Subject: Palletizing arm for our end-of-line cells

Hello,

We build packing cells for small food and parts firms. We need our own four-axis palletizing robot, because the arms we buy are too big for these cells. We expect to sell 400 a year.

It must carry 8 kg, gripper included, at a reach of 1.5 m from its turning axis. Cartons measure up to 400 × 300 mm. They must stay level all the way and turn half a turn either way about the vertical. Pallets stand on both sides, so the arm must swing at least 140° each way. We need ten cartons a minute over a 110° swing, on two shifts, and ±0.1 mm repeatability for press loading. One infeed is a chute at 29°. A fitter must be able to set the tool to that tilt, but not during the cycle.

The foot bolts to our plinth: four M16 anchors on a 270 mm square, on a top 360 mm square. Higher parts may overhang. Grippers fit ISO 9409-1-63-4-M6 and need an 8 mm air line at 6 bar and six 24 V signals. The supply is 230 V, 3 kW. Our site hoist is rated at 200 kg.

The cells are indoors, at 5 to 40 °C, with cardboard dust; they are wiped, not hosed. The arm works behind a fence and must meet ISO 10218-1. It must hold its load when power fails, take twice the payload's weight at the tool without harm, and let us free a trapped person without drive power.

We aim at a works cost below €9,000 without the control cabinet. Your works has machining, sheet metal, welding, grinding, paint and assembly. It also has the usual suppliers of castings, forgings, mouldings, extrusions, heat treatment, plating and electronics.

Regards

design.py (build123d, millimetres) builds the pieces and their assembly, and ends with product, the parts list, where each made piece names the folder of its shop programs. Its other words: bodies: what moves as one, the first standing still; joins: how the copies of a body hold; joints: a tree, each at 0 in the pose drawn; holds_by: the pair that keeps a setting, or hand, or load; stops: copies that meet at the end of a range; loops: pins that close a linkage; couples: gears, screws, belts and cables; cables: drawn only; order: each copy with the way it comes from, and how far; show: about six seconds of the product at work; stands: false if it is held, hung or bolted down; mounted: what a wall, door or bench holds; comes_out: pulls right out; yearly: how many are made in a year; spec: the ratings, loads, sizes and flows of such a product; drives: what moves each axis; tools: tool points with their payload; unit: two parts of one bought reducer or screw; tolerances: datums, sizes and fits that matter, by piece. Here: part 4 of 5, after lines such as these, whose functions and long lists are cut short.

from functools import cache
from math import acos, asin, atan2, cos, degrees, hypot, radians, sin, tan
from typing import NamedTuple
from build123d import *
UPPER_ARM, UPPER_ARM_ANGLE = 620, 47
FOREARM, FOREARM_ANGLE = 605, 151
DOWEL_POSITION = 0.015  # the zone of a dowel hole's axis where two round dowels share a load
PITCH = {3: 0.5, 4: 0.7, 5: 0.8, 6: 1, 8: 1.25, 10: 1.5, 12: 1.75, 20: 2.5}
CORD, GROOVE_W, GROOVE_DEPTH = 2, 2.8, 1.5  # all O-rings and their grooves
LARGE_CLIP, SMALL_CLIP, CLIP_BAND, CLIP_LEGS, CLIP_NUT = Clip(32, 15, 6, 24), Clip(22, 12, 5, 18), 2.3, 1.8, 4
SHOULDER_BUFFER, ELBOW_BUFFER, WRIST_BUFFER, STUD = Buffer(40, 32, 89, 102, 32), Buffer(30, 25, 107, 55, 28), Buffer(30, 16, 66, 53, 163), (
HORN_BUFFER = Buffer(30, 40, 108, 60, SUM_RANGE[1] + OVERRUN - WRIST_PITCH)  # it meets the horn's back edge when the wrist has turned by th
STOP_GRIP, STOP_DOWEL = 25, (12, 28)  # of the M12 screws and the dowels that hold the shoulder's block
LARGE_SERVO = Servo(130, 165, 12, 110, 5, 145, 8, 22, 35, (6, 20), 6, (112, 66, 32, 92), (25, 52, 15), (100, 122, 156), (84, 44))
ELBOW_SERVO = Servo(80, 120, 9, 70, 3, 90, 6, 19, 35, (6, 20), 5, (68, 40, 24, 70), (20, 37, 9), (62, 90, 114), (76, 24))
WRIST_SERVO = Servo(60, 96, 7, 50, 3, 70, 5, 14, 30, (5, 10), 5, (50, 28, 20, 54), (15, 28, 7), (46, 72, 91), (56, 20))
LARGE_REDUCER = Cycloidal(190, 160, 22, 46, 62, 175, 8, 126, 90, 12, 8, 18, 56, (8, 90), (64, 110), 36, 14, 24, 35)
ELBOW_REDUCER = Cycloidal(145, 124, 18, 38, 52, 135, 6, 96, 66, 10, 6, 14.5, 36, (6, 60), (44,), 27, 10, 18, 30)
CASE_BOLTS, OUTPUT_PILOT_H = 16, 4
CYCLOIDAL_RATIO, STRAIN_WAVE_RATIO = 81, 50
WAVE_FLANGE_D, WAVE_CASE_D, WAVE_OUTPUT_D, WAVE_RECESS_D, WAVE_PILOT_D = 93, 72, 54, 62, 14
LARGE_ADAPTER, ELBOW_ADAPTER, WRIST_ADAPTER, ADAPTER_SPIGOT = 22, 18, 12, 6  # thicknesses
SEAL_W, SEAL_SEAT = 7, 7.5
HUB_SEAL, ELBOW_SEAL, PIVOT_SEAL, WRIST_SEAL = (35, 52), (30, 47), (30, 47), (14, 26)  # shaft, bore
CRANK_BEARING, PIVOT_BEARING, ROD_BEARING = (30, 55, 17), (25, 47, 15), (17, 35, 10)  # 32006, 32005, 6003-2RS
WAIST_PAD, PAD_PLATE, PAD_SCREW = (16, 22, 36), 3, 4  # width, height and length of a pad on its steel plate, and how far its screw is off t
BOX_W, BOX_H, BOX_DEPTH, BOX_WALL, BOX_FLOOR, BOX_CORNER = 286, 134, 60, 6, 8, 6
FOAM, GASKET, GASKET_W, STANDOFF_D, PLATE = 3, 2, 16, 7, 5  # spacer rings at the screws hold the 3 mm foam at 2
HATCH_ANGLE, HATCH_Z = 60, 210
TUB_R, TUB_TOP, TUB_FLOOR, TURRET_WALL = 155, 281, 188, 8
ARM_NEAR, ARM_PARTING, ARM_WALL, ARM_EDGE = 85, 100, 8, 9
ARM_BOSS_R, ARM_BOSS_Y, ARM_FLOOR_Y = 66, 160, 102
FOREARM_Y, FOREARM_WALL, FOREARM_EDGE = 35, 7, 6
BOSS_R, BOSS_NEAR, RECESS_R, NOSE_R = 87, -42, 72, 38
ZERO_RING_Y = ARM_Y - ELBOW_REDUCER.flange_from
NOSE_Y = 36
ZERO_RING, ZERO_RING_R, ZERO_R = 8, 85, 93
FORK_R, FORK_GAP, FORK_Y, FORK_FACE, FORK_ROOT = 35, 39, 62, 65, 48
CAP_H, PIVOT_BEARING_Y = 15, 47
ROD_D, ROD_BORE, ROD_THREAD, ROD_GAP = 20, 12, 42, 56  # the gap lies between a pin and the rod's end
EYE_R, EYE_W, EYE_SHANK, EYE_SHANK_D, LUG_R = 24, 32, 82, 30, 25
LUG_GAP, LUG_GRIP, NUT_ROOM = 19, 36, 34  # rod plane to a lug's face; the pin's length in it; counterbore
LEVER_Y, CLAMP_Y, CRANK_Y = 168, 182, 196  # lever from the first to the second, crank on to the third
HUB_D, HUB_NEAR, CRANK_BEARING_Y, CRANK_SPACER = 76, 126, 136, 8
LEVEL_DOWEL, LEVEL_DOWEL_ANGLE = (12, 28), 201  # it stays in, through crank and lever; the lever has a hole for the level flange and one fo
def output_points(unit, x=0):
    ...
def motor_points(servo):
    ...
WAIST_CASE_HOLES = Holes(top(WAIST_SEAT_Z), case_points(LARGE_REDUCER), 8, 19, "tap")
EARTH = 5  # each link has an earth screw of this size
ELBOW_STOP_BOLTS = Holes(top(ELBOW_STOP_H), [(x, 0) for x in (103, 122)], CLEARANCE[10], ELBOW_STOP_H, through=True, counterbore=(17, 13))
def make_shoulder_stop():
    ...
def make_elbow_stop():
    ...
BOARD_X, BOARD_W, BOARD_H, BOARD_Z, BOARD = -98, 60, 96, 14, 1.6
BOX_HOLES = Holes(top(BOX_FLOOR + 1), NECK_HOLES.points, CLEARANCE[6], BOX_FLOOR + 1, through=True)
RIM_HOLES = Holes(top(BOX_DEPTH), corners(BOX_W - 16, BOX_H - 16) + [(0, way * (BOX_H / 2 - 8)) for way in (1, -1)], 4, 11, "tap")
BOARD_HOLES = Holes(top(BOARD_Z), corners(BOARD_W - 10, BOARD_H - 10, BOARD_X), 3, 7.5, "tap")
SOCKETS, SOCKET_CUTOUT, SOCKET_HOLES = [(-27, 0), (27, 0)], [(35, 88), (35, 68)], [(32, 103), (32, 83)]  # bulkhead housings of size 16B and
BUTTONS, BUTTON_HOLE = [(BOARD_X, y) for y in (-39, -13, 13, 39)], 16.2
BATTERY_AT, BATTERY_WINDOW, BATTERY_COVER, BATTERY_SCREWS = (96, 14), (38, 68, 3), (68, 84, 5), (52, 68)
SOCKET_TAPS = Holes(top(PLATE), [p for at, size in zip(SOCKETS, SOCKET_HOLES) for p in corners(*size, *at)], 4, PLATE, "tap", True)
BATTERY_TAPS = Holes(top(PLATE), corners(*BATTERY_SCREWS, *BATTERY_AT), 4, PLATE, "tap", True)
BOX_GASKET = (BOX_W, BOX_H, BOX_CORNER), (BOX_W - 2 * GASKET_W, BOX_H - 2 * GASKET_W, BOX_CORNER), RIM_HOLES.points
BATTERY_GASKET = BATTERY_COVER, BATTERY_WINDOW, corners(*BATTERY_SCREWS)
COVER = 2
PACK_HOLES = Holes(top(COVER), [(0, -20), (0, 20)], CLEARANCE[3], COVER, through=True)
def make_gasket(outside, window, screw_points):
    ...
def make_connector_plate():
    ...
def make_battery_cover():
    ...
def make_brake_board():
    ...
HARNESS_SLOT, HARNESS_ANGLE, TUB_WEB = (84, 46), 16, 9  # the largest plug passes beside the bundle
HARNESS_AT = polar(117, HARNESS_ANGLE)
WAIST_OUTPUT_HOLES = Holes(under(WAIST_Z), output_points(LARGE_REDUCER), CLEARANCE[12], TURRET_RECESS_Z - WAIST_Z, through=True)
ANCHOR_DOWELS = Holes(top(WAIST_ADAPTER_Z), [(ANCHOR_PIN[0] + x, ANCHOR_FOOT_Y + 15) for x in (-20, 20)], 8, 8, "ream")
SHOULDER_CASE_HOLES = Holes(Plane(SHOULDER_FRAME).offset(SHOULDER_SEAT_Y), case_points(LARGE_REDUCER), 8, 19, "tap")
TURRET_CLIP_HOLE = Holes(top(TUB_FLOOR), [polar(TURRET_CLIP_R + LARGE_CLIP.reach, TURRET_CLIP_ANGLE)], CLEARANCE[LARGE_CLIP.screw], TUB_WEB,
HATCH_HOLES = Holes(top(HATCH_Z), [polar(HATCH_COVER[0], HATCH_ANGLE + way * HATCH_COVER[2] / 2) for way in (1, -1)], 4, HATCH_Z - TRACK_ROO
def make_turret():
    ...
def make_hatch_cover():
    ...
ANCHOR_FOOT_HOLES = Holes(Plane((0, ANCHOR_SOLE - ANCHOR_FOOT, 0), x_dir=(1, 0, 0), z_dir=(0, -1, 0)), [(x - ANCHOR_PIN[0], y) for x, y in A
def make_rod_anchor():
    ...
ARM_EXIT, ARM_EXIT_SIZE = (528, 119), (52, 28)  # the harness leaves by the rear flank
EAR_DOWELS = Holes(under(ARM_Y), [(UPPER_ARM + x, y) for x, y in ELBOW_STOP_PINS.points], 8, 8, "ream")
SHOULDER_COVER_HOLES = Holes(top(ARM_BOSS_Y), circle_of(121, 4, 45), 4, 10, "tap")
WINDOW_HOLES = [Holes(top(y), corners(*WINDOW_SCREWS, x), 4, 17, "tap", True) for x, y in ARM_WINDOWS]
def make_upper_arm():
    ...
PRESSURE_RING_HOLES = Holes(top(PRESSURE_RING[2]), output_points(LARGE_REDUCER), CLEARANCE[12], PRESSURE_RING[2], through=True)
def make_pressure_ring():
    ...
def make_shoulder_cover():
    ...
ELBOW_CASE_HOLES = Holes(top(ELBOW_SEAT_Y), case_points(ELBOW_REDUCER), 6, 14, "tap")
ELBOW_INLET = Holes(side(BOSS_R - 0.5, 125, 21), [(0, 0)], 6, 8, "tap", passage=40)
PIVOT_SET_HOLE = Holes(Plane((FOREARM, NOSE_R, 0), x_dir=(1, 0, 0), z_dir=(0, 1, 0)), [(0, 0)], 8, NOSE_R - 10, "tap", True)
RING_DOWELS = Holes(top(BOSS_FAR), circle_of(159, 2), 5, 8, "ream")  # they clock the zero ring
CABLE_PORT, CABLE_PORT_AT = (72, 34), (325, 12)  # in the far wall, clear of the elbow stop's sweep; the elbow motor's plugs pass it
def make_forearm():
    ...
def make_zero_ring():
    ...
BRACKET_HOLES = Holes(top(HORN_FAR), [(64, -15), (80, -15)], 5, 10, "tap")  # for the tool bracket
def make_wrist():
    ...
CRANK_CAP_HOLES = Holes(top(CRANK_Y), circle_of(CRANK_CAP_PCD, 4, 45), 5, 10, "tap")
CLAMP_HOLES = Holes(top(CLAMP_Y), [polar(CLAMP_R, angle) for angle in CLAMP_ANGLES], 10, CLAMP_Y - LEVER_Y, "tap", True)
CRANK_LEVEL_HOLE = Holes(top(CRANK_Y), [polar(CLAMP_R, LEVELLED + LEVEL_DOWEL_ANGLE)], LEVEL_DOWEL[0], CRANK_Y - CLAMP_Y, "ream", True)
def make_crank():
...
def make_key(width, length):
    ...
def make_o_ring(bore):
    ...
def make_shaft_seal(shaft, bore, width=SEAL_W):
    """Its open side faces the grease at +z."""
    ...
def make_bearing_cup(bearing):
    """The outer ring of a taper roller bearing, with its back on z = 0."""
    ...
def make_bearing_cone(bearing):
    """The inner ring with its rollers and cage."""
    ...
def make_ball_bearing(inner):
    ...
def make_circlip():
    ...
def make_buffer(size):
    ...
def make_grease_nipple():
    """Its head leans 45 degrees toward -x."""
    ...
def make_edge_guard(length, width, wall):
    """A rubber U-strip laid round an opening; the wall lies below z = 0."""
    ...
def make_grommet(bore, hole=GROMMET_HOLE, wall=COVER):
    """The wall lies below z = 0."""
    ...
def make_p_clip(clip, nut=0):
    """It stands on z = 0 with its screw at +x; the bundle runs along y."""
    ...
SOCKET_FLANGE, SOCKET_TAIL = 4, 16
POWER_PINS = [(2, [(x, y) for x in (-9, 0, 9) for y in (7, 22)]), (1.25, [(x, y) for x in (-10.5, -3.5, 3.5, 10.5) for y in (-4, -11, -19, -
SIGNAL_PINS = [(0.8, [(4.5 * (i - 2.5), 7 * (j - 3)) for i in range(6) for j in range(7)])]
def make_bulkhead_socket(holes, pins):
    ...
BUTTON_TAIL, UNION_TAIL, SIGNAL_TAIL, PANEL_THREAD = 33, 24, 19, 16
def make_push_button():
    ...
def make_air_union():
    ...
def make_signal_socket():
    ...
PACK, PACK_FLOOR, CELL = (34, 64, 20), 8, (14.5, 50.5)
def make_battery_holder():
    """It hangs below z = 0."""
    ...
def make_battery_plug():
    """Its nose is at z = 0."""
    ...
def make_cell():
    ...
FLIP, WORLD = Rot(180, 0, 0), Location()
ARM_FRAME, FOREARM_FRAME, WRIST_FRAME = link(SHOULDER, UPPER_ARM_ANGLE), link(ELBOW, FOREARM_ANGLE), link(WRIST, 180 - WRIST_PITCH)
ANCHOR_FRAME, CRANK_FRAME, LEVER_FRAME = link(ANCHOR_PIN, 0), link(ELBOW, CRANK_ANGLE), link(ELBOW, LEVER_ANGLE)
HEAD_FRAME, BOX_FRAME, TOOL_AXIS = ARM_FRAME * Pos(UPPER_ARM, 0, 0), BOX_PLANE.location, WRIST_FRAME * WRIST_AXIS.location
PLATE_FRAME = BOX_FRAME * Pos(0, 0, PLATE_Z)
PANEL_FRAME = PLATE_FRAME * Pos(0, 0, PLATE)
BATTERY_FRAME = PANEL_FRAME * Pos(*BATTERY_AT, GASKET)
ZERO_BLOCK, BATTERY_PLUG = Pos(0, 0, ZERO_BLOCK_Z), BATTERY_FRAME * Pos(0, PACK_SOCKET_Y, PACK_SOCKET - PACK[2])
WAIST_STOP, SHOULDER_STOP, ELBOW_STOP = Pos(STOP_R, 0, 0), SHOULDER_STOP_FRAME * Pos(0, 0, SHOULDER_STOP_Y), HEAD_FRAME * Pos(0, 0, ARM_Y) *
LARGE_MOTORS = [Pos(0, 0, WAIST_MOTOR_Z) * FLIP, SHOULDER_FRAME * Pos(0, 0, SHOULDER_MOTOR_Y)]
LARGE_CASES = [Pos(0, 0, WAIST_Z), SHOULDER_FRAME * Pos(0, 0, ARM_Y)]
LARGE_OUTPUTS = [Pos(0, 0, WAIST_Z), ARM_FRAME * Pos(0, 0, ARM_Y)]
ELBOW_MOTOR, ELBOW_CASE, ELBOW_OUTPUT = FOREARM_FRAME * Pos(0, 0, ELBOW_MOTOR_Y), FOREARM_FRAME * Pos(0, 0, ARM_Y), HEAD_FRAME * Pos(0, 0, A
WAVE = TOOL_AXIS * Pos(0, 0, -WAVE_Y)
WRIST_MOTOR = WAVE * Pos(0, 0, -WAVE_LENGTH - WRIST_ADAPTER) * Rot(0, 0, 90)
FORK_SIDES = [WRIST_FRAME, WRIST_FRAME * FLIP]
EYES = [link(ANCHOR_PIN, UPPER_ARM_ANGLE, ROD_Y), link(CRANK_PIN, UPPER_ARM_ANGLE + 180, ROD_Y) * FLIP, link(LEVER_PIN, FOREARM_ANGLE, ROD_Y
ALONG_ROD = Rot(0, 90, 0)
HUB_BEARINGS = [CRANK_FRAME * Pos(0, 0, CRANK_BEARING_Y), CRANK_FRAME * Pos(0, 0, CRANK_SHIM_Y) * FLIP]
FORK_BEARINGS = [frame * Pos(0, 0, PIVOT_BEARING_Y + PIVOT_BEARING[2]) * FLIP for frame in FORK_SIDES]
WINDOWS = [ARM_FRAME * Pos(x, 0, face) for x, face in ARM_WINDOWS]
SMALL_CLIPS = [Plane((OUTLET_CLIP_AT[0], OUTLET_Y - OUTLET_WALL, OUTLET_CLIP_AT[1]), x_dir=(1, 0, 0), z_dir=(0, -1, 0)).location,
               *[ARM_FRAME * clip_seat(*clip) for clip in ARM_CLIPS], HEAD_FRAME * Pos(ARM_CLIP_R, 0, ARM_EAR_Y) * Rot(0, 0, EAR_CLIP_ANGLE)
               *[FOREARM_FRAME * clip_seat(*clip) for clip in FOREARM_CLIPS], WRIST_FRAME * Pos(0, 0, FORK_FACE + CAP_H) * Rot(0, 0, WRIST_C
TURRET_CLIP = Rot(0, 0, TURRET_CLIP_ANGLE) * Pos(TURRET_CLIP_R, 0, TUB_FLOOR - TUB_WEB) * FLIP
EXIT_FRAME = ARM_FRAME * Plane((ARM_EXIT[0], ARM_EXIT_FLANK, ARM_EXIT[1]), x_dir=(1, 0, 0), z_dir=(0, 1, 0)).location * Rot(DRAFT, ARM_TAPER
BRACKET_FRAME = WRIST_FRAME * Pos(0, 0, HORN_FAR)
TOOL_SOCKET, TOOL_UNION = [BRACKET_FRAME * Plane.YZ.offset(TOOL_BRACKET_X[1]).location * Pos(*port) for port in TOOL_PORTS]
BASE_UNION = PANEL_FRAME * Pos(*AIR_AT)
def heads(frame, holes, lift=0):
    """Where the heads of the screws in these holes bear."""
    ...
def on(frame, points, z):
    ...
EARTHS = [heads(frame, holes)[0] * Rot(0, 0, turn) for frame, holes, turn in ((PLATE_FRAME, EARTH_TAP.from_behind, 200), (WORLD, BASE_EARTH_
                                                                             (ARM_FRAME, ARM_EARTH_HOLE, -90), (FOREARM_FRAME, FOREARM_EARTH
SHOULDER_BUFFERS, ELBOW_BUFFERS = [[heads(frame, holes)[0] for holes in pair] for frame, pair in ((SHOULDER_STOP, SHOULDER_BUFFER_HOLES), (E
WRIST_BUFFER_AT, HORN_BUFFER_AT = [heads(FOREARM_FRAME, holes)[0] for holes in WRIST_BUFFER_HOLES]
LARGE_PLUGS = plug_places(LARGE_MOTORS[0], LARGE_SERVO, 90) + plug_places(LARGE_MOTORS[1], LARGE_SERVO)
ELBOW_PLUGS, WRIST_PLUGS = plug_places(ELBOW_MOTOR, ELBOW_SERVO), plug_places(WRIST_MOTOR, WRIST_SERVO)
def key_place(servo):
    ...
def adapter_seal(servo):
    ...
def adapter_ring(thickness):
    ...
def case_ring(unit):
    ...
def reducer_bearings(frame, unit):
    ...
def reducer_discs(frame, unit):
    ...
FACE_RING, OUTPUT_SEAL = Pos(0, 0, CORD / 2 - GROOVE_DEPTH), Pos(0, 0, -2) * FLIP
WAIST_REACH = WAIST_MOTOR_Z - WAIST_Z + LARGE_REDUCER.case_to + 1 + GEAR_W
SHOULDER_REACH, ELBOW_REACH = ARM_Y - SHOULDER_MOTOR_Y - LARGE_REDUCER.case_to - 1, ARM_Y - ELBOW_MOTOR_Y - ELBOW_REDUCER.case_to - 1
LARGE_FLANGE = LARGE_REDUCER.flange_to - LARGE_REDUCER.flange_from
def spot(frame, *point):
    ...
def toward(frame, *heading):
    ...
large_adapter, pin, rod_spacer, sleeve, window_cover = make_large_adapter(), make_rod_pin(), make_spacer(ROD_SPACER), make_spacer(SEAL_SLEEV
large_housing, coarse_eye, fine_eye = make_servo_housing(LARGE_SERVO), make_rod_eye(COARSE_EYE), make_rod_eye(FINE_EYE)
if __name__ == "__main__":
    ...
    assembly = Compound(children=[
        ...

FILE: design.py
        *[at * make_screw(6, 20) for at in heads(BOX_FRAME, BOX_HOLES)],  # Box screw
        BOX_FRAME * Pos(BOARD_X, 0, BOARD_Z) * make_brake_board(),  # Brake board-1
        *[at * make_screw(3, 8) for at in heads(BOX_FRAME, BOARD_HOLES, BOARD)],  # Board screw
        BOX_FRAME * Pos(0, 0, BOX_DEPTH) * make_gasket(*BOX_GASKET),  # Box gasket-1
        PANEL_FRAME * Pos(*BATTERY_AT) * make_gasket(*BATTERY_GASKET),  # Battery gasket-1
        *[at * make_washer(*STANDOFF) for at in heads(BOX_FRAME, RIM_HOLES) + heads(PLATE_FRAME, BATTERY_TAPS)],  # Spacer ring
        PLATE_FRAME * make_connector_plate(),  # Connector plate-1
        *[at * make_screw(4, 16) for at in heads(BOX_FRAME, RIM_HOLES, GASKET + PLATE)],  # Plate screw
        PANEL_FRAME * Pos(*SOCKETS[0]) * make_bulkhead_socket(SOCKET_HOLES[0], POWER_PINS),  # Power socket-1
        PANEL_FRAME * Pos(*SOCKETS[1]) * make_bulkhead_socket(SOCKET_HOLES[1], SIGNAL_PINS),  # Encoder socket-1
        *[at * make_screw(4, 8) for at in heads(PLATE_FRAME, SOCKET_TAPS, SOCKET_FLANGE)],  # Socket screw
        *[at * make_push_button() for at in on(PANEL_FRAME, BUTTONS, 0)],  # Brake release button
        *[at * make_nut(PANEL_THREAD, 19, 2.5) for at in on(PLATE_FRAME, BUTTONS, -2.5)],  # Button nut
        *[at * make_air_union() for at in (BASE_UNION, TOOL_UNION)],  # Air union
        *[at * Pos(0, 0, -wall - 2.5) * make_nut(PANEL_THREAD, 19, 2.5) for at, wall in ((BASE_UNION, PLATE), (TOOL_UNION, TOOL_SHEET), (TOOL_SOCKET, TOOL_SHEET))],  # Panel nut
        *[at * make_washer(*WASHER[EARTH]) for at in EARTHS],  # Earth washer
        *[at * Pos(0, 0, WASHER[EARTH][2]) * make_ring_terminal() for at in EARTHS],  # Earth terminal
        *[at * Pos(0, 0, WASHER[EARTH][2] + TERMINAL[2]) * make_screw(EARTH, 8) for at in EARTHS],  # Earth screw
        BATTERY_FRAME * make_battery_cover(),  # Battery cover-1
        BATTERY_FRAME * make_battery_holder(),  # Battery holder-1
        *[BATTERY_FRAME * Pos(way * (CELL[0] + 1) / 2, -CELL[1] / 2, -PACK_FLOOR - CELL[0] / 2) * Rot(-90, 0, 0) * make_cell() for way in (1, -1)],  # Battery cell
        BATTERY_PLUG * make_battery_plug(),  # Battery plug-1
        *[at * make_screw(3, 8) for at in heads(BATTERY_FRAME, PACK_HOLES)],  # Holder screw
        *[at * make_screw(4, 10) for at in heads(PLATE_FRAME, BATTERY_TAPS, GASKET + COVER)],  # Battery cover screw

        *[at * make_reducer_case(LARGE_REDUCER) for at in LARGE_CASES],  # Main reducer case
        *[at * make_reducer_bearing(LARGE_REDUCER) for case in LARGE_CASES for at in reducer_bearings(case, LARGE_REDUCER)],  # Main reducer bearing
        *[at * OUTPUT_SEAL * make_reducer_seal(LARGE_REDUCER) for at in LARGE_CASES],  # Main reducer lip seal
        *[at * make_reducer_carrier(LARGE_REDUCER) for at in LARGE_OUTPUTS],  # Main reducer carrier
        *[at * make_reducer_disc(LARGE_REDUCER) for output in LARGE_OUTPUTS for at in reducer_discs(output, LARGE_REDUCER)],  # Main reducer disc
        *[at * make_reducer_crank(LARGE_REDUCER) for output in LARGE_OUTPUTS for at in on(output, crank_points(LARGE_REDUCER), 0)],  # Main reducer crank
        *[at * case_ring(LARGE_REDUCER) * make_o_ring(LARGE_REDUCER.case_d - 2 * GROOVE_DEPTH) for at in LARGE_CASES],  # Main case O-ring
        LARGE_OUTPUTS[0] * FACE_RING * make_o_ring(LARGE_REDUCER.face_rings[1]),  # Waist output O-ring-1
        LARGE_OUTPUTS[1] * FACE_RING * make_o_ring(LARGE_REDUCER.face_rings[0]),  # Shoulder output O-ring-1
        *[output * output_pin(LARGE_REDUCER) for output in LARGE_OUTPUTS],  # Main output dowel
        *[at * make_screw(8, 40) for holes in (WAIST_CASE_HOLES, SHOULDER_CASE_HOLES) for at in heads(WORLD, holes, LARGE_FLANGE)],  # Main case screw
        *[at * make_screw(12, 35) for at in on(LARGE_OUTPUTS[0], output_points(LARGE_REDUCER), WAIST_OUTPUT_HOLES.depth)],  # Main output screw
        ARM_FRAME * Pos(0, 0, ARM_FLOOR_Y) * make_pressure_ring(),  # Pressure ring-1
        *[at * make_screw(12, 40) for at in heads(ARM_FRAME * Pos(0, 0, ARM_FLOOR_Y), PRESSURE_RING_HOLES)],  # Shoulder output screw
        *[at * large_adapter for at in LARGE_MOTORS],  # Main motor adapter
        *[at * adapter_seal(LARGE_SERVO) * make_shaft_seal(*HUB_SEAL) for at in LARGE_MOTORS],  # Main input seal
        *[at * adapter_ring(LARGE_ADAPTER) * make_o_ring(LARGE_SERVO.pilot - 2 * GROOVE_DEPTH) for at in LARGE_MOTORS],  # Main adapter O-ring
        *[at * make_grease_nipple() for at in heads(LARGE_MOTORS[0], ADAPTER_INLET) + heads(LARGE_MOTORS[1], ADAPTER_INLET) + heads(FOREARM_FRAME, ELBOW_INLET)],  # Grease nipple
        *[at * large_housing for at in LARGE_MOTORS],  # Main motor housing
        *[at * make_servo_stator(LARGE_SERVO) for at in LARGE_MOTORS],  # Main motor stator
        *[at * make_servo_rotor(LARGE_SERVO) for at in LARGE_MOTORS],  # Main motor rotor
        *[at * Pos(0, 0, z) * make_servo_bearing(LARGE_SERVO) for at in LARGE_MOTORS for z in servo_bearings(LARGE_SERVO)],  # Main motor bearing
        *[at * make_servo_brake(LARGE_SERVO) for at in LARGE_MOTORS],  # Main motor brake
        *[at * make_servo_encoder(LARGE_SERVO) for at in LARGE_MOTORS],  # Main motor encoder
        *[at * make_motor_plug(LARGE_PLUG, LARGE_SOCKET) for at in LARGE_PLUGS],  # Main motor plug
        *[at * make_screw(8, 50) for motor in LARGE_MOTORS for at in on(motor * FLIP, motor_points(LARGE_SERVO), LARGE_SERVO.flange)],  # Main motor screw
        *[at * key_place(servo) * make_key(*servo.key) for at, servo in ((LARGE_MOTORS[0], LARGE_SERVO), (LARGE_MOTORS[1], LARGE_SERVO), (ELBOW_MOTOR, ELBOW_SERVO))],  # Pinion key
        LARGE_MOTORS[0] * make_pinion(LARGE_SERVO, LARGE_REDUCER, WAIST_REACH),  # Waist pinion-1
        LARGE_MOTORS[1] * make_pinion(LARGE_SERVO, LARGE_REDUCER, SHOULDER_REACH),  # Shoulder pinion-1
        *[at * Pos(0, 0, PINION_SEAT) * make_washer(*SEAL_RINGS[6]) for at in LARGE_MOTORS],  # Main pinion sealing ring
        *[at * Pos(0, 0, PINION_SEAT + SEAL_RINGS[6][2]) * make_screw(6, 25) for at in LARGE_MOTORS],  # Main pinion screw

        WORLD * make_turret(),  # Turret-1
        Pos(0, 0, HATCH_Z) * make_hatch_cover(),  # Hatch cover-1
        *[at * make_screw(4, 8) for at in heads(WORLD, HATCH_HOLES, COVER)],  # Hatch screw
        Pos(*HARNESS_AT, TUB_FLOOR) * Rot(0, 0, HARNESS_ANGLE + 90) * make_edge_guard(*HARNESS_SLOT, TUB_WEB),  # Trunk grommet-1
        TURRET_CLIP * make_p_clip(LARGE_CLIP, CLIP_NUT),  # Turret clip-1
        *[at * make_screw(6, 16) for at in heads(WORLD, TURRET_CLIP_HOLE)],  # Turret clip screw
        ANCHOR_FRAME * make_rod_anchor(),  # Rod anchor-1
        *[at * make_dowel(8, 16) for at in heads(WORLD, ANCHOR_DOWELS, -ANCHOR_DOWELS.depth)],  # Anchor dowel
        *[at * make_screw(8, 30) for at in heads(ANCHOR_FRAME, ANCHOR_FOOT_HOLES)],  # Anchor screw
        SHOULDER_STOP * make_shoulder_stop(),  # Shoulder stop-1
        *[at * make_buffer(SHOULDER_BUFFER) for at in SHOULDER_BUFFERS],  # Shoulder buffer
        *[at * make_p_clip(SMALL_CLIP) for at in SMALL_CLIPS],  # Harness clip
        *[at * Pos(SMALL_CLIP.reach, 0, CLIP_LEGS) * make_screw(5, 10) for at in SMALL_CLIPS[:-1]],  # Harness clip screw
        SMALL_CLIPS[-1] * Pos(SMALL_CLIP.reach, 0, CLIP_LEGS) * make_screw(5, 8),  # Wrist clip screw-1

        ARM_FRAME * make_upper_arm(),  # Upper arm-1
        ARM_FRAME * Pos(0, 0, ARM_BOSS_Y) * make_shoulder_cover(),  # Shoulder cover-1
        *[at * window_cover for at in WINDOWS],  # Window cover
        *[at * make_screw(4, 10) for holes in (SHOULDER_COVER_HOLES, *WINDOW_HOLES) for at in heads(ARM_FRAME, holes, COVER)],  # Cover screw
        WINDOWS[1] * Pos(0, 0, COVER) * make_grommet(24),  # Grommet-1
        WINDOWS[0] * Pos(0, 0, COVER) * make_grommet(0),  # Blind grommet-1

        EXIT_FRAME * make_edge_guard(*ARM_EXIT_SIZE, ARM_WALL),  # Arm edge guard-1
        ELBOW_STOP * make_elbow_stop(),  # Elbow stop-1
        *[at * make_buffer(ELBOW_BUFFER) for at in ELBOW_BUFFERS],  # Elbow buffer
        *[at * make_screw(10, 50) for at in heads(ELBOW_STOP, ELBOW_STOP_BOLTS)],  # Elbow stop screw
        *[at * make_dowel(8, 16) for at in heads(ARM_FRAME, EAR_DOWELS, -EAR_DOWELS.depth)],  # Elbow stop dowel

        FOREARM_FRAME * make_forearm(),  # Forearm-1
        FOREARM_FRAME * Pos(*CABLE_PORT_AT, FOREARM_Y) * make_edge_guard(*CABLE_PORT, FOREARM_WALL),  # Forearm edge guard-1
        FOREARM_FRAME * Pos(0, 0, ZERO_RING_Y) * make_zero_ring(),  # Zero ring-1
        *[at * make_dowel(RING_DOWELS.d, 16) for at in heads(FOREARM_FRAME, RING_DOWELS, -RING_DOWELS.depth)],  # Ring dowel
        WRIST_BUFFER_AT * make_buffer(WRIST_BUFFER),  # Wrist buffer-1
        HORN_BUFFER_AT * make_buffer(HORN_BUFFER),  # Horn buffer-1
        ELBOW_CASE * make_reducer_case(ELBOW_REDUCER),  # Elbow reducer case-1
        *[at * make_reducer_bearing(ELBOW_REDUCER) for at in reducer_bearings(ELBOW_CASE, ELBOW_REDUCER)],  # Elbow reducer bearing
        ELBOW_CASE * OUTPUT_SEAL * make_reducer_seal(ELBOW_REDUCER),  # Elbow reducer lip seal-1
        ELBOW_OUTPUT * make_reducer_carrier(ELBOW_REDUCER),  # Elbow reducer carrier-1
        *[at * make_reducer_disc(ELBOW_REDUCER) for at in reducer_discs(ELBOW_OUTPUT, ELBOW_REDUCER)],  # Elbow reducer disc
        *[at * make_reducer_crank(ELBOW_REDUCER) for at in on(ELBOW_OUTPUT, crank_points(ELBOW_REDUCER), 0)],  # Elbow reducer crank
        ELBOW_CASE * case_ring(ELBOW_REDUCER) * make_o_ring(ELBOW_REDUCER.case_d - 2 * GROOVE_DEPTH),  # Elbow case O-ring-1
        ELBOW_OUTPUT * FACE_RING * make_o_ring(ELBOW_REDUCER.face_rings[0]),  # Elbow output O-ring-1
        ELBOW_OUTPUT * output_pin(ELBOW_REDUCER),  # Elbow output dowel
        *[at * make_screw(6, 40) for at in on(FOREARM_FRAME, ELBOW_CASE_HOLES.points, ZERO_RING_Y + ZERO_RING)],  # Elbow case screw
        *[at * make_screw(10, 40) for at in heads(HEAD_FRAME, STUB_HOLES)],  # Elbow output screw
        ELBOW_MOTOR * make_elbow_adapter(),  # Elbow motor adapter-1
        ELBOW_MOTOR * adapter_seal(ELBOW_SERVO) * make_shaft_seal(*ELBOW_SEAL),  # Elbow input seal-1
        ELBOW_MOTOR * adapter_ring(ELBOW_ADAPTER) * make_o_ring(ELBOW_SERVO.pilot - 2 * GROOVE_DEPTH),  # Elbow adapter O-ring-1
        ELBOW_MOTOR * make_servo_housing(ELBOW_SERVO),  # Elbow motor housing-1
        ELBOW_MOTOR * make_servo_stator(ELBOW_SERVO),  # Elbow motor stator-1
        ELBOW_MOTOR * make_servo_rotor(ELBOW_SERVO),  # Elbow motor rotor-1
        *[ELBOW_MOTOR * Pos(0, 0, z) * make_servo_bearing(ELBOW_SERVO) for z in servo_bearings(ELBOW_SERVO)],  # Elbow motor bearing
        ELBOW_MOTOR * make_servo_brake(ELBOW_SERVO),  # Elbow motor brake-1
        ELBOW_MOTOR * make_servo_encoder(ELBOW_SERVO),  # Elbow motor encoder-1
        *[at * make_motor_plug(ELBOW_PLUG, ELBOW_SOCKET) for at in ELBOW_PLUGS],  # Elbow motor plug
        *[at * make_screw(6, 35) for at in on(ELBOW_MOTOR * FLIP, motor_points(ELBOW_SERVO), ELBOW_SERVO.flange)],  # Elbow motor screw
        ELBOW_MOTOR * make_pinion(ELBOW_SERVO, ELBOW_REDUCER, ELBOW_REACH),  # Elbow pinion-1
        ELBOW_MOTOR * Pos(0, 0, PINION_SEAT) * make_washer(*SEAL_RINGS[5]),  # Elbow pinion sealing ring-1
        ELBOW_MOTOR * Pos(0, 0, PINION_SEAT + SEAL_RINGS[5][2]) * make_screw(5, 25),  # Elbow pinion screw-1

        HEAD_FRAME * make_stub_shaft(),  # Stub shaft-1
        CRANK_FRAME * make_crank(),  # Bell crank-1
        CRANK_FRAME * Pos(0, 0, HUB_NEAR + SEAL_SEAT - SEAL_W) * make_shaft_seal(*HUB_SEAL),  # Crank seal-1
        *[at * make_bearing_cup(CRANK_BEARING) for at in HUB_BEARINGS],  # Crank bearing outer ring
        *[at * make_bearing_cone(CRANK_BEARING) for at in HUB_BEARINGS],  # Crank bearing inner ring
        *[HEAD_FRAME * Pos(0, 0, y) * make_spacer(HUB_SPACER) for y in (CRANK_BEARING_Y + CRANK_BEARING[2], CRANK_SHIM_Y)],  # Crank spacer
        CRANK_FRAME * Pos(0, 0, CRANK_SHIM_Y) * make_washer(*CRANK_SHIM),  # Crank shim-1
        HEAD_FRAME * Pos(0, 0, STUB_NUT_Y) * make_bearing_nut(),  # Bearing nut-1
        CRANK_FRAME * Pos(0, 0, CRANK_Y) * make_cap(CRANK_CAP, CRANK_CAP_BOLTS),  # Crank cap-1
        *[at * make_screw(5, 16) for at in heads(CRANK_FRAME, CRANK_CAP_HOLES, CRANK_CAP_H)],  # Crank cap screw
        LEVER_FRAME * make_level_lever(),  # Level lever-1
        *[at * make_washer(*WASHER[10]) for at in on(LEVER_FRAME, CLAMP_HOLES.points, CRANK_Y)],  # Clamp washer
        *[at * make_screw(10, 30) for at in on(LEVER_FRAME, CLAMP_HOLES.points, CRANK_Y + WASHER[10][2])],  # Clamp screw
        *[at * make_pull_dowel(*LEVEL_DOWEL) for at in heads(CRANK_FRAME, CRANK_LEVEL_HOLE, -LEVEL_DOWEL[1])],  # Level dowel

        EYES[0] * ALONG_ROD * make_rod(UPPER_ARM),  # Lower rod-1
        EYES[2] * ALONG_ROD * make_rod(FOREARM),  # Upper rod-1
        *[at * coarse_eye for at in EYES[::2]],  # Coarse rod eye
        *[at * fine_eye for at in EYES[1::2]],  # Fine rod eye
        *[at * ALONG_ROD * Pos(0, 0, EYE_SHANK) * make_nut(ROD_D, 30, 10) for at in EYES[::2]],  # Coarse lock nut
        *[at * ALONG_ROD * Pos(0, 0, EYE_SHANK) * make_nut(ROD_D, 30, 10) for at in EYES[1::2]],  # Fine lock nut
        *[at * Pos(0, 0, z) * make_ball_bearing(False) for at in EYES for z in (-ROD_BEARING[2], 0)],  # Rod bearing outer ring
        *[at * Pos(0, 0, z) * make_ball_bearing(True) for at in EYES for z in (-ROD_BEARING[2], 0)],  # Rod bearing inner ring
        *[at * Pos(0, 0, ROD_BEARING[2]) * make_circlip() for at in EYES],  # Eye circlip
        *[at * Pos(0, 0, -LUG_GAP) * rod_spacer for at in EYES],  # Rod spacer
        *[at * pin for at in EYES],  # Rod pin
        *[at * FLIP * Pos(0, 0, LUG_GAP + LUG_GRIP) * make_washer(*WASHER[12]) for at in EYES],  # Pin washer
        *[at * FLIP * Pos(0, 0, LUG_GAP + LUG_GRIP + WASHER[12][2]) * make_nut(12, 18, 10.8, 3.6) for at in EYES],  # Pin nut

        WRIST_FRAME * make_wrist(),  # Wrist cradle-1
        FOREARM_FRAME * Pos(FOREARM, 0, 0) * make_pivot_shaft(),  # Pivot shaft-1
        *[at * make_set_screw(8, 25, 4) for at in heads(FOREARM_FRAME, PIVOT_SET_HOLE, PIVOT_GROOVE[0] / 2 + 25 - NOSE_R)],  # Pivot set screw
        *[at * Pos(0, 0, NOSE_Y) * sleeve for at in FORK_SIDES],  # Seal sleeve
        *[at * Pos(0, 0, FORK_GAP + 0.5) * make_shaft_seal(*PIVOT_SEAL) for at in FORK_SIDES],  # Pivot seal
        *[at * make_bearing_cup(PIVOT_BEARING) for at in FORK_BEARINGS],  # Pivot bearing outer ring
        *[at * make_bearing_cone(PIVOT_BEARING) for at in FORK_BEARINGS],  # Pivot bearing inner ring
        *[at * Pos(0, 0, PIVOT_BEARING_Y + PIVOT_BEARING[2]) * make_washer(*PIVOT_SHIM) for at in FORK_SIDES],  # Pivot shim
        FORK_SIDES[0] * Pos(0, 0, FORK_FACE) * make_cap(PIVOT_CAP, PIVOT_CAP_BOLTS, CAP_GREASE_HOLE, CAP_CLIP_HOLE),  # Clip cap-1
        FORK_SIDES[1] * Pos(0, 0, FORK_FACE) * make_cap(PIVOT_CAP, PIVOT_CAP_BOLTS, CAP_GREASE_HOLE),  # Pivot cap-1
        *[at * make_screw(5, 20) for fork in FORK_SIDES for at in heads(fork * Pos(0, 0, FORK_FACE), PIVOT_CAP_BOLTS)],  # Pivot cap screw
        TOOL_AXIS * make_wrist_nose(),  # Wrist nose-1
        *[at * make_screw(5, 16) for at in heads(TOOL_AXIS, NOSE_BOLTS)],  # Nose screw
        WAVE * make_wave_case(),  # Strain wave case-1
        WAVE * ring(*WAVE_ROLLER),  # Crossed roller bearing-1
        WAVE * OUTPUT_SEAL * make_shaft_seal(WAVE_OUTPUT_D, WAVE_ROLLER[1], 3.5),  # Strain wave lip seal-1
        WAVE * make_wave_output(),  # Strain wave output-1
        WAVE * make_flexspline(),  # Flexspline-1
        WRIST_MOTOR * make_wave_generator(),  # Wave generator-1
        WRIST_MOTOR * key_place(WRIST_SERVO) * make_key(*WRIST_SERVO.key),  # Generator key-1
        WRIST_MOTOR * Pos(0, 0, WAVE_HUB[1]) * make_screw(5, 12),  # Generator screw-1
        WRIST_MOTOR * make_wrist_adapter(),  # Wrist motor adapter-1
        WRIST_MOTOR * adapter_seal(WRIST_SERVO) * make_shaft_seal(*WRIST_SEAL),  # Wrist input seal-1
        WRIST_MOTOR * adapter_ring(WRIST_ADAPTER) * make_o_ring(WAVE_RECESS_D - 2 * GROOVE_DEPTH),  # Wrist adapter O-ring-1
        *[at * make_screw(5, 35) for at in heads(WRIST_MOTOR, WRIST_ADAPTER_HOLES[0])],  # Strain wave screw
        WRIST_MOTOR * make_servo_housing(WRIST_SERVO),  # Wrist motor housing-1
        WRIST_MOTOR * make_servo_stator(WRIST_SERVO),  # Wrist motor stator-1
        WRIST_MOTOR * make_servo_rotor(WRIST_SERVO),  # Wrist motor rotor-1
        *[WRIST_MOTOR * Pos(0, 0, z) * make_servo_bearing(WRIST_SERVO) for z in servo_bearings(WRIST_SERVO)],  # Wrist motor bearing
        WRIST_MOTOR * make_servo_brake(WRIST_SERVO),  # Wrist motor brake-1
        WRIST_MOTOR * make_servo_encoder(WRIST_SERVO),  # Wrist motor encoder-1
        *[at * make_motor_plug(SMALL_PLUG, SMALL_SOCKET, False) for at in WRIST_PLUGS],  # Wrist motor plug
        *[at * make_screw(5, 16) for at in heads(WRIST_MOTOR, WRIST_ADAPTER_HOLES[1], WRIST_SERVO.flange)],  # Wrist motor screw
        TOOL_AXIS * make_tool_flange(),  # Tool flange-1
        *[at * Rot(0, 0, WAVE_DOWEL_ANGLE) * make_diamond_pin(WAVE_DOWEL[0], *DIAMOND_PIN) for at in on(WAVE, WAVE_DOWEL[1], 0)],  # Flange dowel
        *[at * make_screw(5, 16) for at in heads(TOOL_AXIS, TOOL_BOLTS)],  # Flange screw
        BRACKET_FRAME * make_tool_bracket(),  # Tool bracket-1
        *[at * make_screw(5, 10) for at in heads(WRIST_FRAME, BRACKET_HOLES, TOOL_SHEET)],  # Bracket screw
        TOOL_SOCKET * make_signal_socket(),  # Tool signal socket-1
    ])


# ---------------------------------------------------------------- the product

RED, BLACK_STEEL = "#e2382a paint", "blackened steel"
IRON, DUCTILE, CAST_ALUMINIUM, ALUMINIUM, STEEL, C45, ALLOY, SHEET = "cast iron", "ductile iron", "aluminium A356", "aluminium 6061-T6", "mild steel S235", "steel C45", "alloy steel 42CrMo4", "steel DC01"
LARGE_MOTOR_NAME = "AC servo motor 130 frame, 2 kW, 230 V, 6.4 N m, 3000 rpm, short shaft 22 x 35, with 24 V brake of 10 N m and 17-bit multi-turn encoder"
ELBOW_MOTOR_NAME = "AC servo motor 80 frame, 750 W, 230 V, 2.4 N m, 3000 rpm (5000 at most), with 24 V brake of 3.2 N m and 17-bit multi-turn encoder"
WRIST_MOTOR_NAME = "AC servo motor 60 frame, 400 W, 230 V, 1.3 N m, 3000 rpm (5000 at most), with 24 V brake of 1.3 N m and 17-bit multi-turn encoder"
PAD_NAME = "polyurethane stop pad {} x {} x {}, 92 Shore A, bonded to a steel plate".format(*WAIST_PAD)
LARGE_REDUCER_NAME, ELBOW_REDUCER_NAME = [f"two-stage cycloidal reducer size {size}, {CYCLOIDAL_RATIO}:1, with input pinion" for size in ("40E", "20E")]
WAVE_NAME, PACK_NAME = f"strain wave reducer unit size 20, {STRAIN_WAVE_RATIO}:1, with crossed roller bearing", "encoder battery pack 3.6 V, two ER14505 cells with diodes and fuse"


def thread(male, d, pitch, start, end):
    return {"male": male, "d": d, "pitch": pitch, "from": list(start), "to": list(end)}


def tapped(holes):
    return [thread(False, holes.d, PITCH[holes.d], spot(at, 0, 0, 0), spot(at, 0, 0, -holes.depth)) for at in heads(WORLD, holes)]


def made(folder, material, finish, *threads):
    return {"folder": folder, "material": material, "finish": finish, **({"threads": list(threads)} if threads else {})}


def unit(name, material, finish, grams, *threads, **more):
    return {"bought": name, "material": material, "finish": finish, "grams": grams, **({"threads": list(threads)} if threads else {}), **more}


def diamond_pin(sizes, grams):
    return unit("hardened diamond locating pin {}, straight, shank m6 x {}, head g6 x {}".format(*sizes), "bearing steel 100Cr6", "ground steel", grams)


def close_positions(holes):
    """Two dowel holes that are reamed in one set-up, and held closely to each other."""
    return {"features": [{"at": spot(holes.plane.location, *point, -holes.depth / 2), "d": holes.d, "size": "H7", "position": DOWEL_POSITION} for point in holes.points]}


def screws(size, *names, finish=BLACK_STEEL):
    return {name: {"bought": f"ISO4762 M{size}", "finish": finish} for name in names}


def seal(size, grams):
    return unit(f"rotary shaft seal {size[0]} x {size[1]} x {SEAL_W}, type A, nbr", "rubber NBR", "black rubber", grams)


def buffer_piece(size, grams):
    return unit(f"polyurethane buffer {size.d} x {size.length}, 92 Shore A, with M{STUD[0]} steel stud", "TPU", "black rubber", grams, thread(True, STUD[0], PITCH[STUD[0]], (0, 0, 0), (0, 0, -STUD[1])))


def o_ring(bore):
    return {"bought": f"ORING {bore:g}x{CORD}", "material": "rubber NBR"}


def servo_pieces(prefix, name, servo, grams):
    d, pitch, length = SOCKET_THREADS[servo]
    sockets = [thread(True, d, pitch, (x, y, z), (x + length, y, z)) for x, y, z in SERVO_SOCKETS[servo]]
    parts = [("housing", ALUMINIUM, "black paint", sockets), ("stator", "electrical steel M400-50A", "copper", []), ("rotor", C45, "bright steel", tapped(servo_end_hole(servo))), ("bearing", "bearing steel 100Cr6", "ground steel", []),
             ("brake", STEEL, "zinc steel", []), ("encoder", "PBT-GF30", "black plastic", [])]
    return {f"{prefix} motor {part}": unit(name, material, finish, mass, *threads) for (part, material, finish, threads), mass in zip(parts, grams)}


def reducer_pieces(prefix, name, reducer, grams):
    parts = [("case", ALLOY, "ground steel", []), ("carrier", ALLOY, "ground steel", tapped(reducer_taps(reducer))), ("bearing", "bearing steel 100Cr6", "ground steel", []), ("lip seal", "rubber NBR", "black rubber", []),
             ("disc", "bearing steel 100Cr6", "ground steel", []), ("crank", "case-hardening steel 16MnCr5", "ground steel", [])]
    return {f"{prefix} reducer {part}": unit(name, material, finish, mass, *threads) for (part, material, finish, threads), mass in zip(parts, grams)}


def plug_piece(name, socket, grams):
    return unit(name, "zinc", "black paint", grams, thread(False, *socket[:2], (0, 0, 0), (0, 0, socket[2] + 0.5)))


def rod_threads(length):
    return [thread(True, ROD_D, eye.pitch, (0, 0, start), (0, 0, start + ROD_THREAD)) for eye, start in ((COARSE_EYE, ROD_GAP), (FINE_EYE, length - ROD_GAP - ROD_THREAD))]


def eye_piece(folder, tapping):
    return made(folder, DUCTILE, RED, thread(False, ROD_D, tapping.pitch, (EYE_SHANK, 0, 0), (EYE_SHANK - tapping.depth, 0, 0)))


def panel_thread(length):
    return thread(True, PANEL_THREAD, 1, (0, 0, 0), (0, 0, -length))


def n(name, *span):
    """Copies of a piece: the first, the first so many, or from and to."""
    first, last = (1, 1) if not span else (1, span[0]) if len(span) == 1 else span
    return [f"{name}-{k}" for k in range(first, last + 1)]


def nth(name, k, each=1):
    """The copies that belong to the k-th of several like places."""
    return n(name, k * each - each + 1, k * each)


def one(*names):
    return [f"{name}-1" for name in names]


def motor_case(prefix, k=1):
    return [f"{prefix} motor {part}-{k}" for part in ("housing", "stator", "brake", "encoder")] + nth(f"{prefix} motor bearing", k, 2)


def reducer_case(prefix, k=1):
    return [f"{prefix} reducer case-{k}", f"{prefix} reducer lip seal-{k}", *nth(f"{prefix} reducer bearing", k, 2)]


def reducer_output(prefix, k=1):
    return [f"{prefix} reducer carrier-{k}", *nth(f"{prefix} reducer disc", k, 2), *nth(f"{prefix} reducer crank", k, 2)]


def on_case(prefix, k=1):
    return [*reducer_case(prefix, k), f"{prefix} case O-ring-{k}", *nth(f"{prefix} case screw", k, CASE_BOLTS)]


def on_output(joint, prefix, k, screw, count):
    return [*reducer_output(prefix, k), f"{joint.capitalize()} output O-ring-1", f"{prefix} output dowel-{k}", *n(screw, count)]


def on_motor(prefix, k=1):
    return [*motor_case(prefix, k), f"{prefix} motor adapter-{k}", f"{prefix} input seal-{k}", f"{prefix} adapter O-ring-{k}", *nth(f"{prefix} motor plug", k, 2), *nth(f"{prefix} motor screw", k, 4)]


def on_lug(k):
    return [f"{name}-{k}" for name in ("Rod pin", "Rod spacer", "Pin washer", "Pin nut")] + nth("Rod bearing inner ring", k, 2)


def on_rod(k):
    return [f"{end} {name}-{k}" for end in ("Coarse", "Fine") for name in ("rod eye", "lock nut")] + nth("Eye circlip", k, 2) + nth("Rod bearing outer ring", k, 4)


def on_earth(k):
    return [f"Earth {part}-{k}" for part in ("washer", "terminal", "screw")]


def on_clip(k):
    return [f"Harness clip-{k}", f"Harness clip screw-{k}"]


def put(copies, way=None, travel=60):
    return {"put": [copies] if isinstance(copies, str) else copies, **({"from": list(way), "travel": travel} if way else {})}


def back(way):
    return [-v for v in way]


def group(name, way, travel, *steps):
    return [{"group": name, "steps": list(steps)}, put(f"@{name}", way, travel)]


def fit_earth(k, travel=30):
    return [put(copy, toward(EARTHS[k - 1], 0, 0, 1), travel) for copy in on_earth(k)]


def outward(at):
    return toward(at, 0, 0, 1)


def fit_clips(*numbers):
    return [put(copy, outward(SMALL_CLIPS[k - 1]), 30) for k in numbers for copy in on_clip(k)]


def fit_reducer(joint, prefix, k, way):
    return group(f"{joint} reducer", way, 160, put(reducer_case(prefix, k) + reducer_output(prefix, k)), put(f"{prefix} case O-ring-{k}", back(way), 40), put(f"{joint.capitalize()} output O-ring-1", way, 20), put(f"{prefix} output dowel-{k}", way, 30))


def fit_motor(joint, prefix, k, frame, key):
    """The adapter with its seals, then the motor with its pinion."""
    shaft, rear = toward(frame, 0, 0, 1), toward(frame, 0, 0, -1)
    nipple = [put(f"Grease nipple-{k}", toward(frame, 1, 0, 0), 20)] * (prefix == "Main")
    return [*group(f"{joint} adapter", rear, 130, put(f"{prefix} motor adapter-{k}"), put(f"{prefix} input seal-{k}", rear, 30), put(f"{prefix} adapter O-ring-{k}", shaft, 20), *nipple),
            *group(f"{joint} motor", rear, 260, put(motor_case(prefix, k) + [f"{prefix} motor rotor-{k}"]), put(f"Pinion key-{key}", toward(frame, 1, 0, 0), 20), put(f"{joint.capitalize()} pinion-1", shaft, 60),
                   put(f"{prefix} pinion sealing ring-{k}", shaft, 140), put(f"{prefix} pinion screw-{k}", shaft, 140)),
            put(nth(f"{prefix} motor screw", k, 4), rear, 260), put(nth(f"{prefix} motor plug", k, 2), toward(frame, 1, 0, 0), 20)]


def fit_rod(name, k, way):
    steps = [put(f"{name}-1")]
    for end, kind in ((2 * k - 1, "Coarse"), (2 * k, "Fine")):
        endwise, open_side = toward(EYES[end - 1], -1, 0, 0), toward(EYES[end - 1], 0, 0, 1)
        bearings = [put([f"Rod bearing {race} ring-{j}" for race in ("outer", "inner")], open_side, 40) for j in (2 * end - 1, 2 * end)]
        steps += [put(f"{kind} lock nut-{k}", endwise, 60), *group(f"rod end {end}", endwise, 50, put(f"{kind} rod eye-{k}"), *bearings, put(f"Eye circlip-{end}", open_side, 20), put(f"Rod spacer-{end}", back(open_side), 20))]
    steps = group(name.lower(), way, 120, *steps)
    for end in (2 * k - 1, 2 * k):
        open_side = toward(EYES[end - 1], 0, 0, 1)
        steps += [put(f"Rod pin-{end}", open_side, 90), put(f"Pin washer-{end}", back(open_side), 50), put(f"Pin nut-{end}", back(open_side), 50)]
    return steps


def hinge(name, on_body, moves, frame, axis, span=None, **more):
    return {"name": name, "type": "hinge", "on": on_body, "moves": moves, "at": spot(frame, 0, 0, 0), "axis": list(axis), **({"range": span} if span else {}), **more}


ABOVE, BELOW, FAR, NEAR, REAR, FRONT = (0, 0, 1), (0, 0, -1), (0, 1, 0), (0, -1, 0), (1, 0, 0), (-1, 0, 0)
TOOLWARD, AHEAD = toward(TOOL_AXIS, 0, 0, 1), toward(WRIST_FRAME, 1, 0, 0)
WAVE_FIXED, WAVE_TURNING = one("Strain wave case", "Crossed roller bearing", "Strain wave lip seal"), one("Strain wave output", "Flexspline")
PAYLOAD, DOWEL_DRAWN = 8, CLAMP_Y - LEVER_Y + 1

product = {
    "name": "Four-axis palletizing robot",
    "yearly": 400,
    "pieces": {
        "Base": made("base", IRON, RED), "Turret": made("turret", DUCTILE, RED), "Rod anchor": made("rod_anchor", DUCTILE, RED), "Bell crank": made("bell_crank", DUCTILE, RED), "Level lever": made("level_lever", DUCTILE, RED),
        # The A356 links are used as cast, with a yield of 85 MPa: their stop lugs and the horn see 70 at most at peak torque, and the elbow's M6 case screws are set to 9 N m
        "Upper arm": made("upper_arm", CAST_ALUMINIUM, RED), "Forearm": made("forearm", CAST_ALUMINIUM, RED), "Wrist cradle": made("wrist_cradle", CAST_ALUMINIUM, RED), "Connector box": made("connector_box", CAST_ALUMINIUM, RED),
        "Coarse rod eye": eye_piece("coarse_rod_eye", COARSE_EYE), "Fine rod eye": eye_piece("fine_rod_eye", FINE_EYE),
        "Lower rod": made("lower_rod", STEEL, RED, *rod_threads(UPPER_ARM)), "Upper rod": made("upper_rod", STEEL, RED, *rod_threads(FOREARM)),
        "Rod pin": made("rod_pin", ALLOY, BLACK_STEEL), "Rod spacer": made("rod_spacer", C45, BLACK_STEEL), "Crank spacer": made("crank_spacer", C45, BLACK_STEEL), "Seal sleeve": made("seal_sleeve", ALLOY, BLACK_STEEL),
        "Stub shaft": made("stub_shaft", ALLOY, BLACK_STEEL), "Pivot shaft": made("pivot_shaft", ALLOY, BLACK_STEEL), "Crank cap": made("crank_cap", ALUMINIUM, RED), "Pivot cap": made("pivot_cap", ALUMINIUM, RED),
        "Clip cap": made("clip_cap", ALUMINIUM, RED), "Pressure ring": made("pressure_ring", C45, BLACK_STEEL), "Loop guard": made("loop_guard", "HDPE", "black plastic"),
        "Main motor adapter": made("main_motor_adapter", ALUMINIUM, "black anodised aluminium"), "Elbow motor adapter": made("elbow_motor_adapter", ALUMINIUM, "black anodised aluminium"),
        "Wrist motor adapter": made("wrist_motor_adapter", ALUMINIUM, "black anodised aluminium"), "Wrist nose": made("wrist_nose", ALUMINIUM, RED), "Tool flange": made("tool_flange", C45, "nickel"),
        "Waist stop": made("waist_stop", ALLOY, BLACK_STEEL), "Zero block": made("zero_block", STEEL, RED), "Hatch cover": made("hatch_cover", SHEET, RED),
        "Shoulder stop": made("shoulder_stop", STEEL, RED), "Elbow stop": made("elbow_stop", STEEL, RED), "Zero ring": made("zero_ring", STEEL, RED),
        "Connector plate": made("connector_plate", STEEL, RED), "Battery cover": made("battery_cover", SHEET, RED), "Shoulder cover": made("shoulder_cover", SHEET, RED), "Window cover": made("window_cover", SHEET, RED),
        "Tool bracket": made("tool_bracket", STEEL, RED), "Box gasket": made("box_gasket", "foam", "black rubber"), "Battery gasket": made("battery_gasket", "foam", "black rubber"), "Brake board": made("brake_board", "FR4", "green plastic"),

        **servo_pieces("Main", LARGE_MOTOR_NAME, LARGE_SERVO, (3300, 2900, 2000, 130, 1600, 150)),
        **servo_pieces("Elbow", ELBOW_MOTOR_NAME, ELBOW_SERVO, (950, 850, 680, 38, 420, 60)),
        **servo_pieces("Wrist", WRIST_MOTOR_NAME, WRIST_SERVO, (450, 360, 280, 16, 190, 40)),
        **reducer_pieces("Main", LARGE_REDUCER_NAME, LARGE_REDUCER, (3100, 3350, 400, 60, 930, 230)),
        **reducer_pieces("Elbow", ELBOW_REDUCER_NAME, ELBOW_REDUCER, (1700, 1680, 200, 35, 360, 110)),
        **{f"{joint} pinion": unit(name, "case-hardening steel 16MnCr5", "ground steel", grams) for joint, name, grams in (("Waist", LARGE_REDUCER_NAME, 370), ("Shoulder", LARGE_REDUCER_NAME, 185), ("Elbow", ELBOW_REDUCER_NAME, 135))},

        "Strain wave case": unit(WAVE_NAME, ALLOY, "ground steel", 540), "Crossed roller bearing": unit(WAVE_NAME, "bearing steel 100Cr6", "ground steel", 85), "Strain wave lip seal": unit(WAVE_NAME, "rubber NBR", "black rubber", 8),
        "Strain wave output": unit(WAVE_NAME, ALLOY, "ground steel", 230, *tapped(WAVE_OUTPUT_TAPS)), "Flexspline": unit(WAVE_NAME, ALLOY, "ground steel", 32), "Wave generator": unit(WAVE_NAME, ALLOY, "ground steel", 115),
        # Each motor has a power plug and an encoder plug, alike but for their keyed inserts; they are listed as one piece
        "Main motor plug": plug_piece("keyed servo motor plug, angled, M32 coupling nut, 4 power and 2 brake contacts, 500 V 40 A", LARGE_SOCKET, 115),
        "Elbow motor plug": plug_piece("keyed servo motor plug, angled, M17 coupling nut, 4 power and 2 brake contacts, 630 V 20 A", ELBOW_SOCKET, 38),
        "Wrist motor plug": plug_piece("keyed servo motor plug, straight, M12 coupling nut, 6 contacts, 630 V 8 A", SMALL_SOCKET, 18),
        "Power socket": unit("heavy-duty connector size 16B, bulkhead housing with earthed frame, two modules of 3 pins 690 V 40 A and two of 8 pins 400 V 16 A", "aluminium A380", "grey paint", 240),
        "Encoder socket": unit("heavy-duty connector size 10B, bulkhead housing with 42-pin insert, 250 V 10 A", "aluminium A380", "grey paint", 160),
        "Brake release button": unit("panel push button 16 mm, momentary, flush, 3 A", "stainless steel 304", "stainless steel", 16, panel_thread(15)),
        "Air union": unit("push-in bulkhead union, 8 mm tube, M16x1, 10 bar", "brass C360", "nickel", 28, panel_thread(UNION_TAIL - 4)),
        "Tool signal socket": unit("circular connector M12 A, 8 pins, panel, front mount, 30 V, 2 A", "brass C360", "nickel", 17, panel_thread(15)),
        **{name: unit("hex lock nut M16x1, 19 across flats, 2.5 high", "brass C360", "nickel", 2.4, thread(False, PANEL_THREAD, 1, (0, 0, 0), (0, 0, 2.5))) for name in ("Button nut", "Panel nut")},
        "Battery holder": unit(PACK_NAME, "ABS", "black plastic", 18, *[thread(False, 3, PITCH[3], (*point, 0), (*point, 1 - PACK_FLOOR)) for point in PACK_HOLES.points]), "Battery cell": unit(PACK_NAME, "stainless steel 304", "purple plastic", 18),
        "Battery plug": unit("keyed crimp plug, 2 contacts at 2 mm pitch, friction lock, 100 V 2 A", "PA6", "white plastic", 0.2),

        "Crank bearing outer ring": unit("taper roller bearing 32006, 30 x 55 x 17", "bearing steel 100Cr6", "ground steel", 56), "Crank bearing inner ring": unit("taper roller bearing 32006, 30 x 55 x 17", "bearing steel 100Cr6", "ground steel", 114),
        "Pivot bearing outer ring": unit("taper roller bearing 32005, 25 x 47 x 15", "bearing steel 100Cr6", "ground steel", 36), "Pivot bearing inner ring": unit("taper roller bearing 32005, 25 x 47 x 15", "bearing steel 100Cr6", "ground steel", 74),
        "Rod bearing outer ring": {"bought": "BEARING 6003"}, "Rod bearing inner ring": {"bought": "BEARING 6003"},  # the sealed kind, 2RS
        "Crank shim": unit("bearing shim ring 49 x 55 x 1, steel", "spring steel", "bright steel", 3.8), "Pivot shim": unit("bearing shim ring 41 x 47 x 1, steel", "spring steel", "bright steel", 3.2),
        "Main pinion sealing ring": unit("flat sealing ring DIN 7603 6 x 10 x 1, copper", "copper", "copper", 0.4), "Elbow pinion sealing ring": unit("flat sealing ring DIN 7603 5 x 9 x 1, copper", "copper", "copper", 0.4),
        "Spacer ring": unit("round spacer M4 x 2, plain, outside 7, brass", "brass C360", "nickel", 0.4),
        "Earth washer": unit("serrated lock washer DIN 6798 A for M5", "spring steel", "zinc steel", 0.4), "Earth terminal": unit("crimp ring terminal M5, for two wires of 2.5 mm2", "copper", "zinc steel", 1.2),
        "Bearing nut": unit("self-locking bearing nut M30x1.5, 45 x 7", C45, "bright steel", 43, thread(False, CRANK_BEARING[0], STUB_PITCH, (0, 0, 0), (0, 0, 7))),
        "Eye circlip": unit("bore circlip DIN 472 35 x 1.5, groove 37 x 1.6", "spring steel", BLACK_STEEL, 3.3, flexible=True),
        "Main input seal": seal(HUB_SEAL, 18), "Crank seal": seal(HUB_SEAL, 18), "Elbow input seal": seal(ELBOW_SEAL, 15), "Pivot seal": seal(PIVOT_SEAL, 15), "Wrist input seal": seal(WRIST_SEAL, 5),
        "Main case O-ring": o_ring(LARGE_REDUCER.case_d - 2 * GROOVE_DEPTH), "Main adapter O-ring": o_ring(LARGE_SERVO.pilot - 2 * GROOVE_DEPTH),
        "Waist output O-ring": o_ring(LARGE_REDUCER.face_rings[1]), "Shoulder output O-ring": o_ring(LARGE_REDUCER.face_rings[0]),  # the waist's bolt heads lie in the grease, so its ring goes round the bolts
        "Elbow case O-ring": o_ring(ELBOW_REDUCER.case_d - 2 * GROOVE_DEPTH), "Elbow output O-ring": o_ring(ELBOW_REDUCER.face_rings[0]), "Elbow adapter O-ring": o_ring(ELBOW_SERVO.pilot - 2 * GROOVE_DEPTH),
        "Wrist adapter O-ring": o_ring(WAVE_RECESS_D - 2 * GROOVE_DEPTH),
        "Pinion key": unit("parallel key DIN6885 A 6 x 6 x 20, steel C45", C45, "bright steel", 5.3), "Generator key": unit("parallel key DIN6885 A 5 x 5 x 10, steel C45", C45, "bright steel", 1.7),
        "Grease nipple": unit("grease nipple M6, DIN 71412 B, angled 45 degrees", STEEL, "zinc steel", 7, thread(True, 6, 1, (0, 0, -5.5), (0, 0, 0))),
        "Drain plug": unit("taper screw plug DIN906 M10x1, steel, hexagon socket 5", STEEL, BLACK_STEEL, 3.9, thread(True, 10, 1, (0, 0, 0), (0, 0, -8))),
        "Waist buffer": unit(PAD_NAME, "TPU", "black rubber", 12), "Waist buffer plate": unit(PAD_NAME, STEEL, "zinc steel", 7.9),
        "Shoulder buffer": buffer_piece(SHOULDER_BUFFER, 70), "Elbow buffer": buffer_piece(ELBOW_BUFFER, 36), "Wrist buffer": buffer_piece(WRIST_BUFFER, 28), "Horn buffer": buffer_piece(HORN_BUFFER, 49),
        "Level dowel": unit("hardened dowel pin ISO 8735 {} x {}, with a thread for a puller".format(*LEVEL_DOWEL), "bearing steel 100Cr6", "ground steel", 21),
        "Stop dowel": unit("hardened dowel pin ISO 8734 {} x {}".format(*STOP_DOWEL), "bearing steel 100Cr6", "ground steel", 25),
        "Grommet": unit("slit rubber grommet for a 30 mm hole, 30 x 24, 2 mm panel", "rubber", "black rubber", 4.2, flexible=True), "Blind grommet": unit("blind rubber grommet for a 30 mm hole, 2 mm panel", "rubber", "black rubber", 7, flexible=True),
        "Trunk grommet": unit("rubber edge strip for a 9 mm wall, 220 long", "rubber", "black rubber", 8, flexible=True),
        "Forearm edge guard": unit("rubber edge strip for a 7 mm wall, 183 long", "rubber", "black rubber", 7, flexible=True), "Arm edge guard": unit("rubber edge strip for an 8 mm wall, 136 long", "rubber", "black rubber", 5, flexible=True),
        "Turret clip": unit("rubber-lined harness clamp for 32 mm, with M6 clinch nut", STEEL, "zinc steel", 19, thread(False, 6, PITCH[6], (LARGE_CLIP.reach, 0, 0), (LARGE_CLIP.reach, 0, CLIP_LEGS + CLIP_NUT))),
        "Trunk clip": unit("rubber-lined harness clamp for 32 mm, M6", STEEL, "zinc steel", 17), "Harness clip": unit("rubber-lined harness clamp for 22 mm, M5", STEEL, "zinc steel", 10.5),
        "Main output dowel": diamond_pin(output_pin_sizes(LARGE_REDUCER), 6), "Anchor dowel": {"bought": "ISO2338 8x16"}, "Elbow output dowel": diamond_pin(output_pin_sizes(ELBOW_REDUCER), 2.6),
        "Flange dowel": diamond_pin((WAVE_DOWEL[0], *DIAMOND_PIN), 0.8),
        "Elbow stop dowel": {"bought": "ISO2338 8x16"}, "Ring dowel": {"bought": "ISO2338 5x16"}, "Zero block dowel": {"bought": "ISO2338 8x16"}, "Stop set screw": {"bought": "ISO4026 M10x20", "finish": BLACK_STEEL},
        "Clamp washer": {"bought": "ISO7089 M10"}, "Pin washer": {"bought": "ISO7089 M12"}, "Pin nut": {"bought": "ISO7040 M12", "finish": RED},
        "Coarse lock nut": {"bought": "ISO4035 M20", "finish": RED}, "Fine lock nut": {"bought": "ISO4035 M20x1.5", "finish": RED}, "Pivot set screw": {"bought": "ISO4026 M8x25", "finish": BLACK_STEEL},
        # From M5 up the black screws are class 12.9, and all on the moving links are set with thread-locking compound; the names give the size alone
        **screws("3x8", "Board screw", "Holder screw"), **screws("4x8", "Socket screw", "Hatch screw"), **screws("4x10", "Cover screw", "Battery cover screw", "Waist buffer screw"), **screws("4x16", "Plate screw"), **screws("5x8", "Earth screw", "Wrist clip screw", finish="zinc steel"),
        **screws("5x10", "Harness clip screw", "Bracket screw"), **screws("5x12", "Generator screw"), **screws("5x16", "Crank cap screw", "Wrist motor screw", "Flange screw"), **screws("5x25", "Elbow pinion screw"),
        **screws("5x16", "Nose screw", finish=RED), **screws("5x20", "Pivot cap screw", finish=RED), **screws("5x35", "Strain wave screw"), **screws("6x12", "Trunk clip screw", finish="zinc steel"), **screws("6x16", "Turret clip screw", finish="zinc steel"),
        **screws("6x20", "Box screw"), **screws("6x25", "Main pinion screw"), **screws("6x35", "Elbow motor screw"), **screws("6x40", "Elbow case screw"), **screws("8x30", "Anchor screw"), **screws("12x45", "Stop screw"),
        **screws("8x40", "Main case screw", "Zero block screw"), **screws("8x50", "Main motor screw"), **screws("10x30", "Clamp screw"), **screws("10x40", "Elbow output screw"), **screws("10x50", "Elbow stop screw"),
        **screws("12x35", "Main output screw"), **screws("12x40", "Shoulder output screw"),
    },
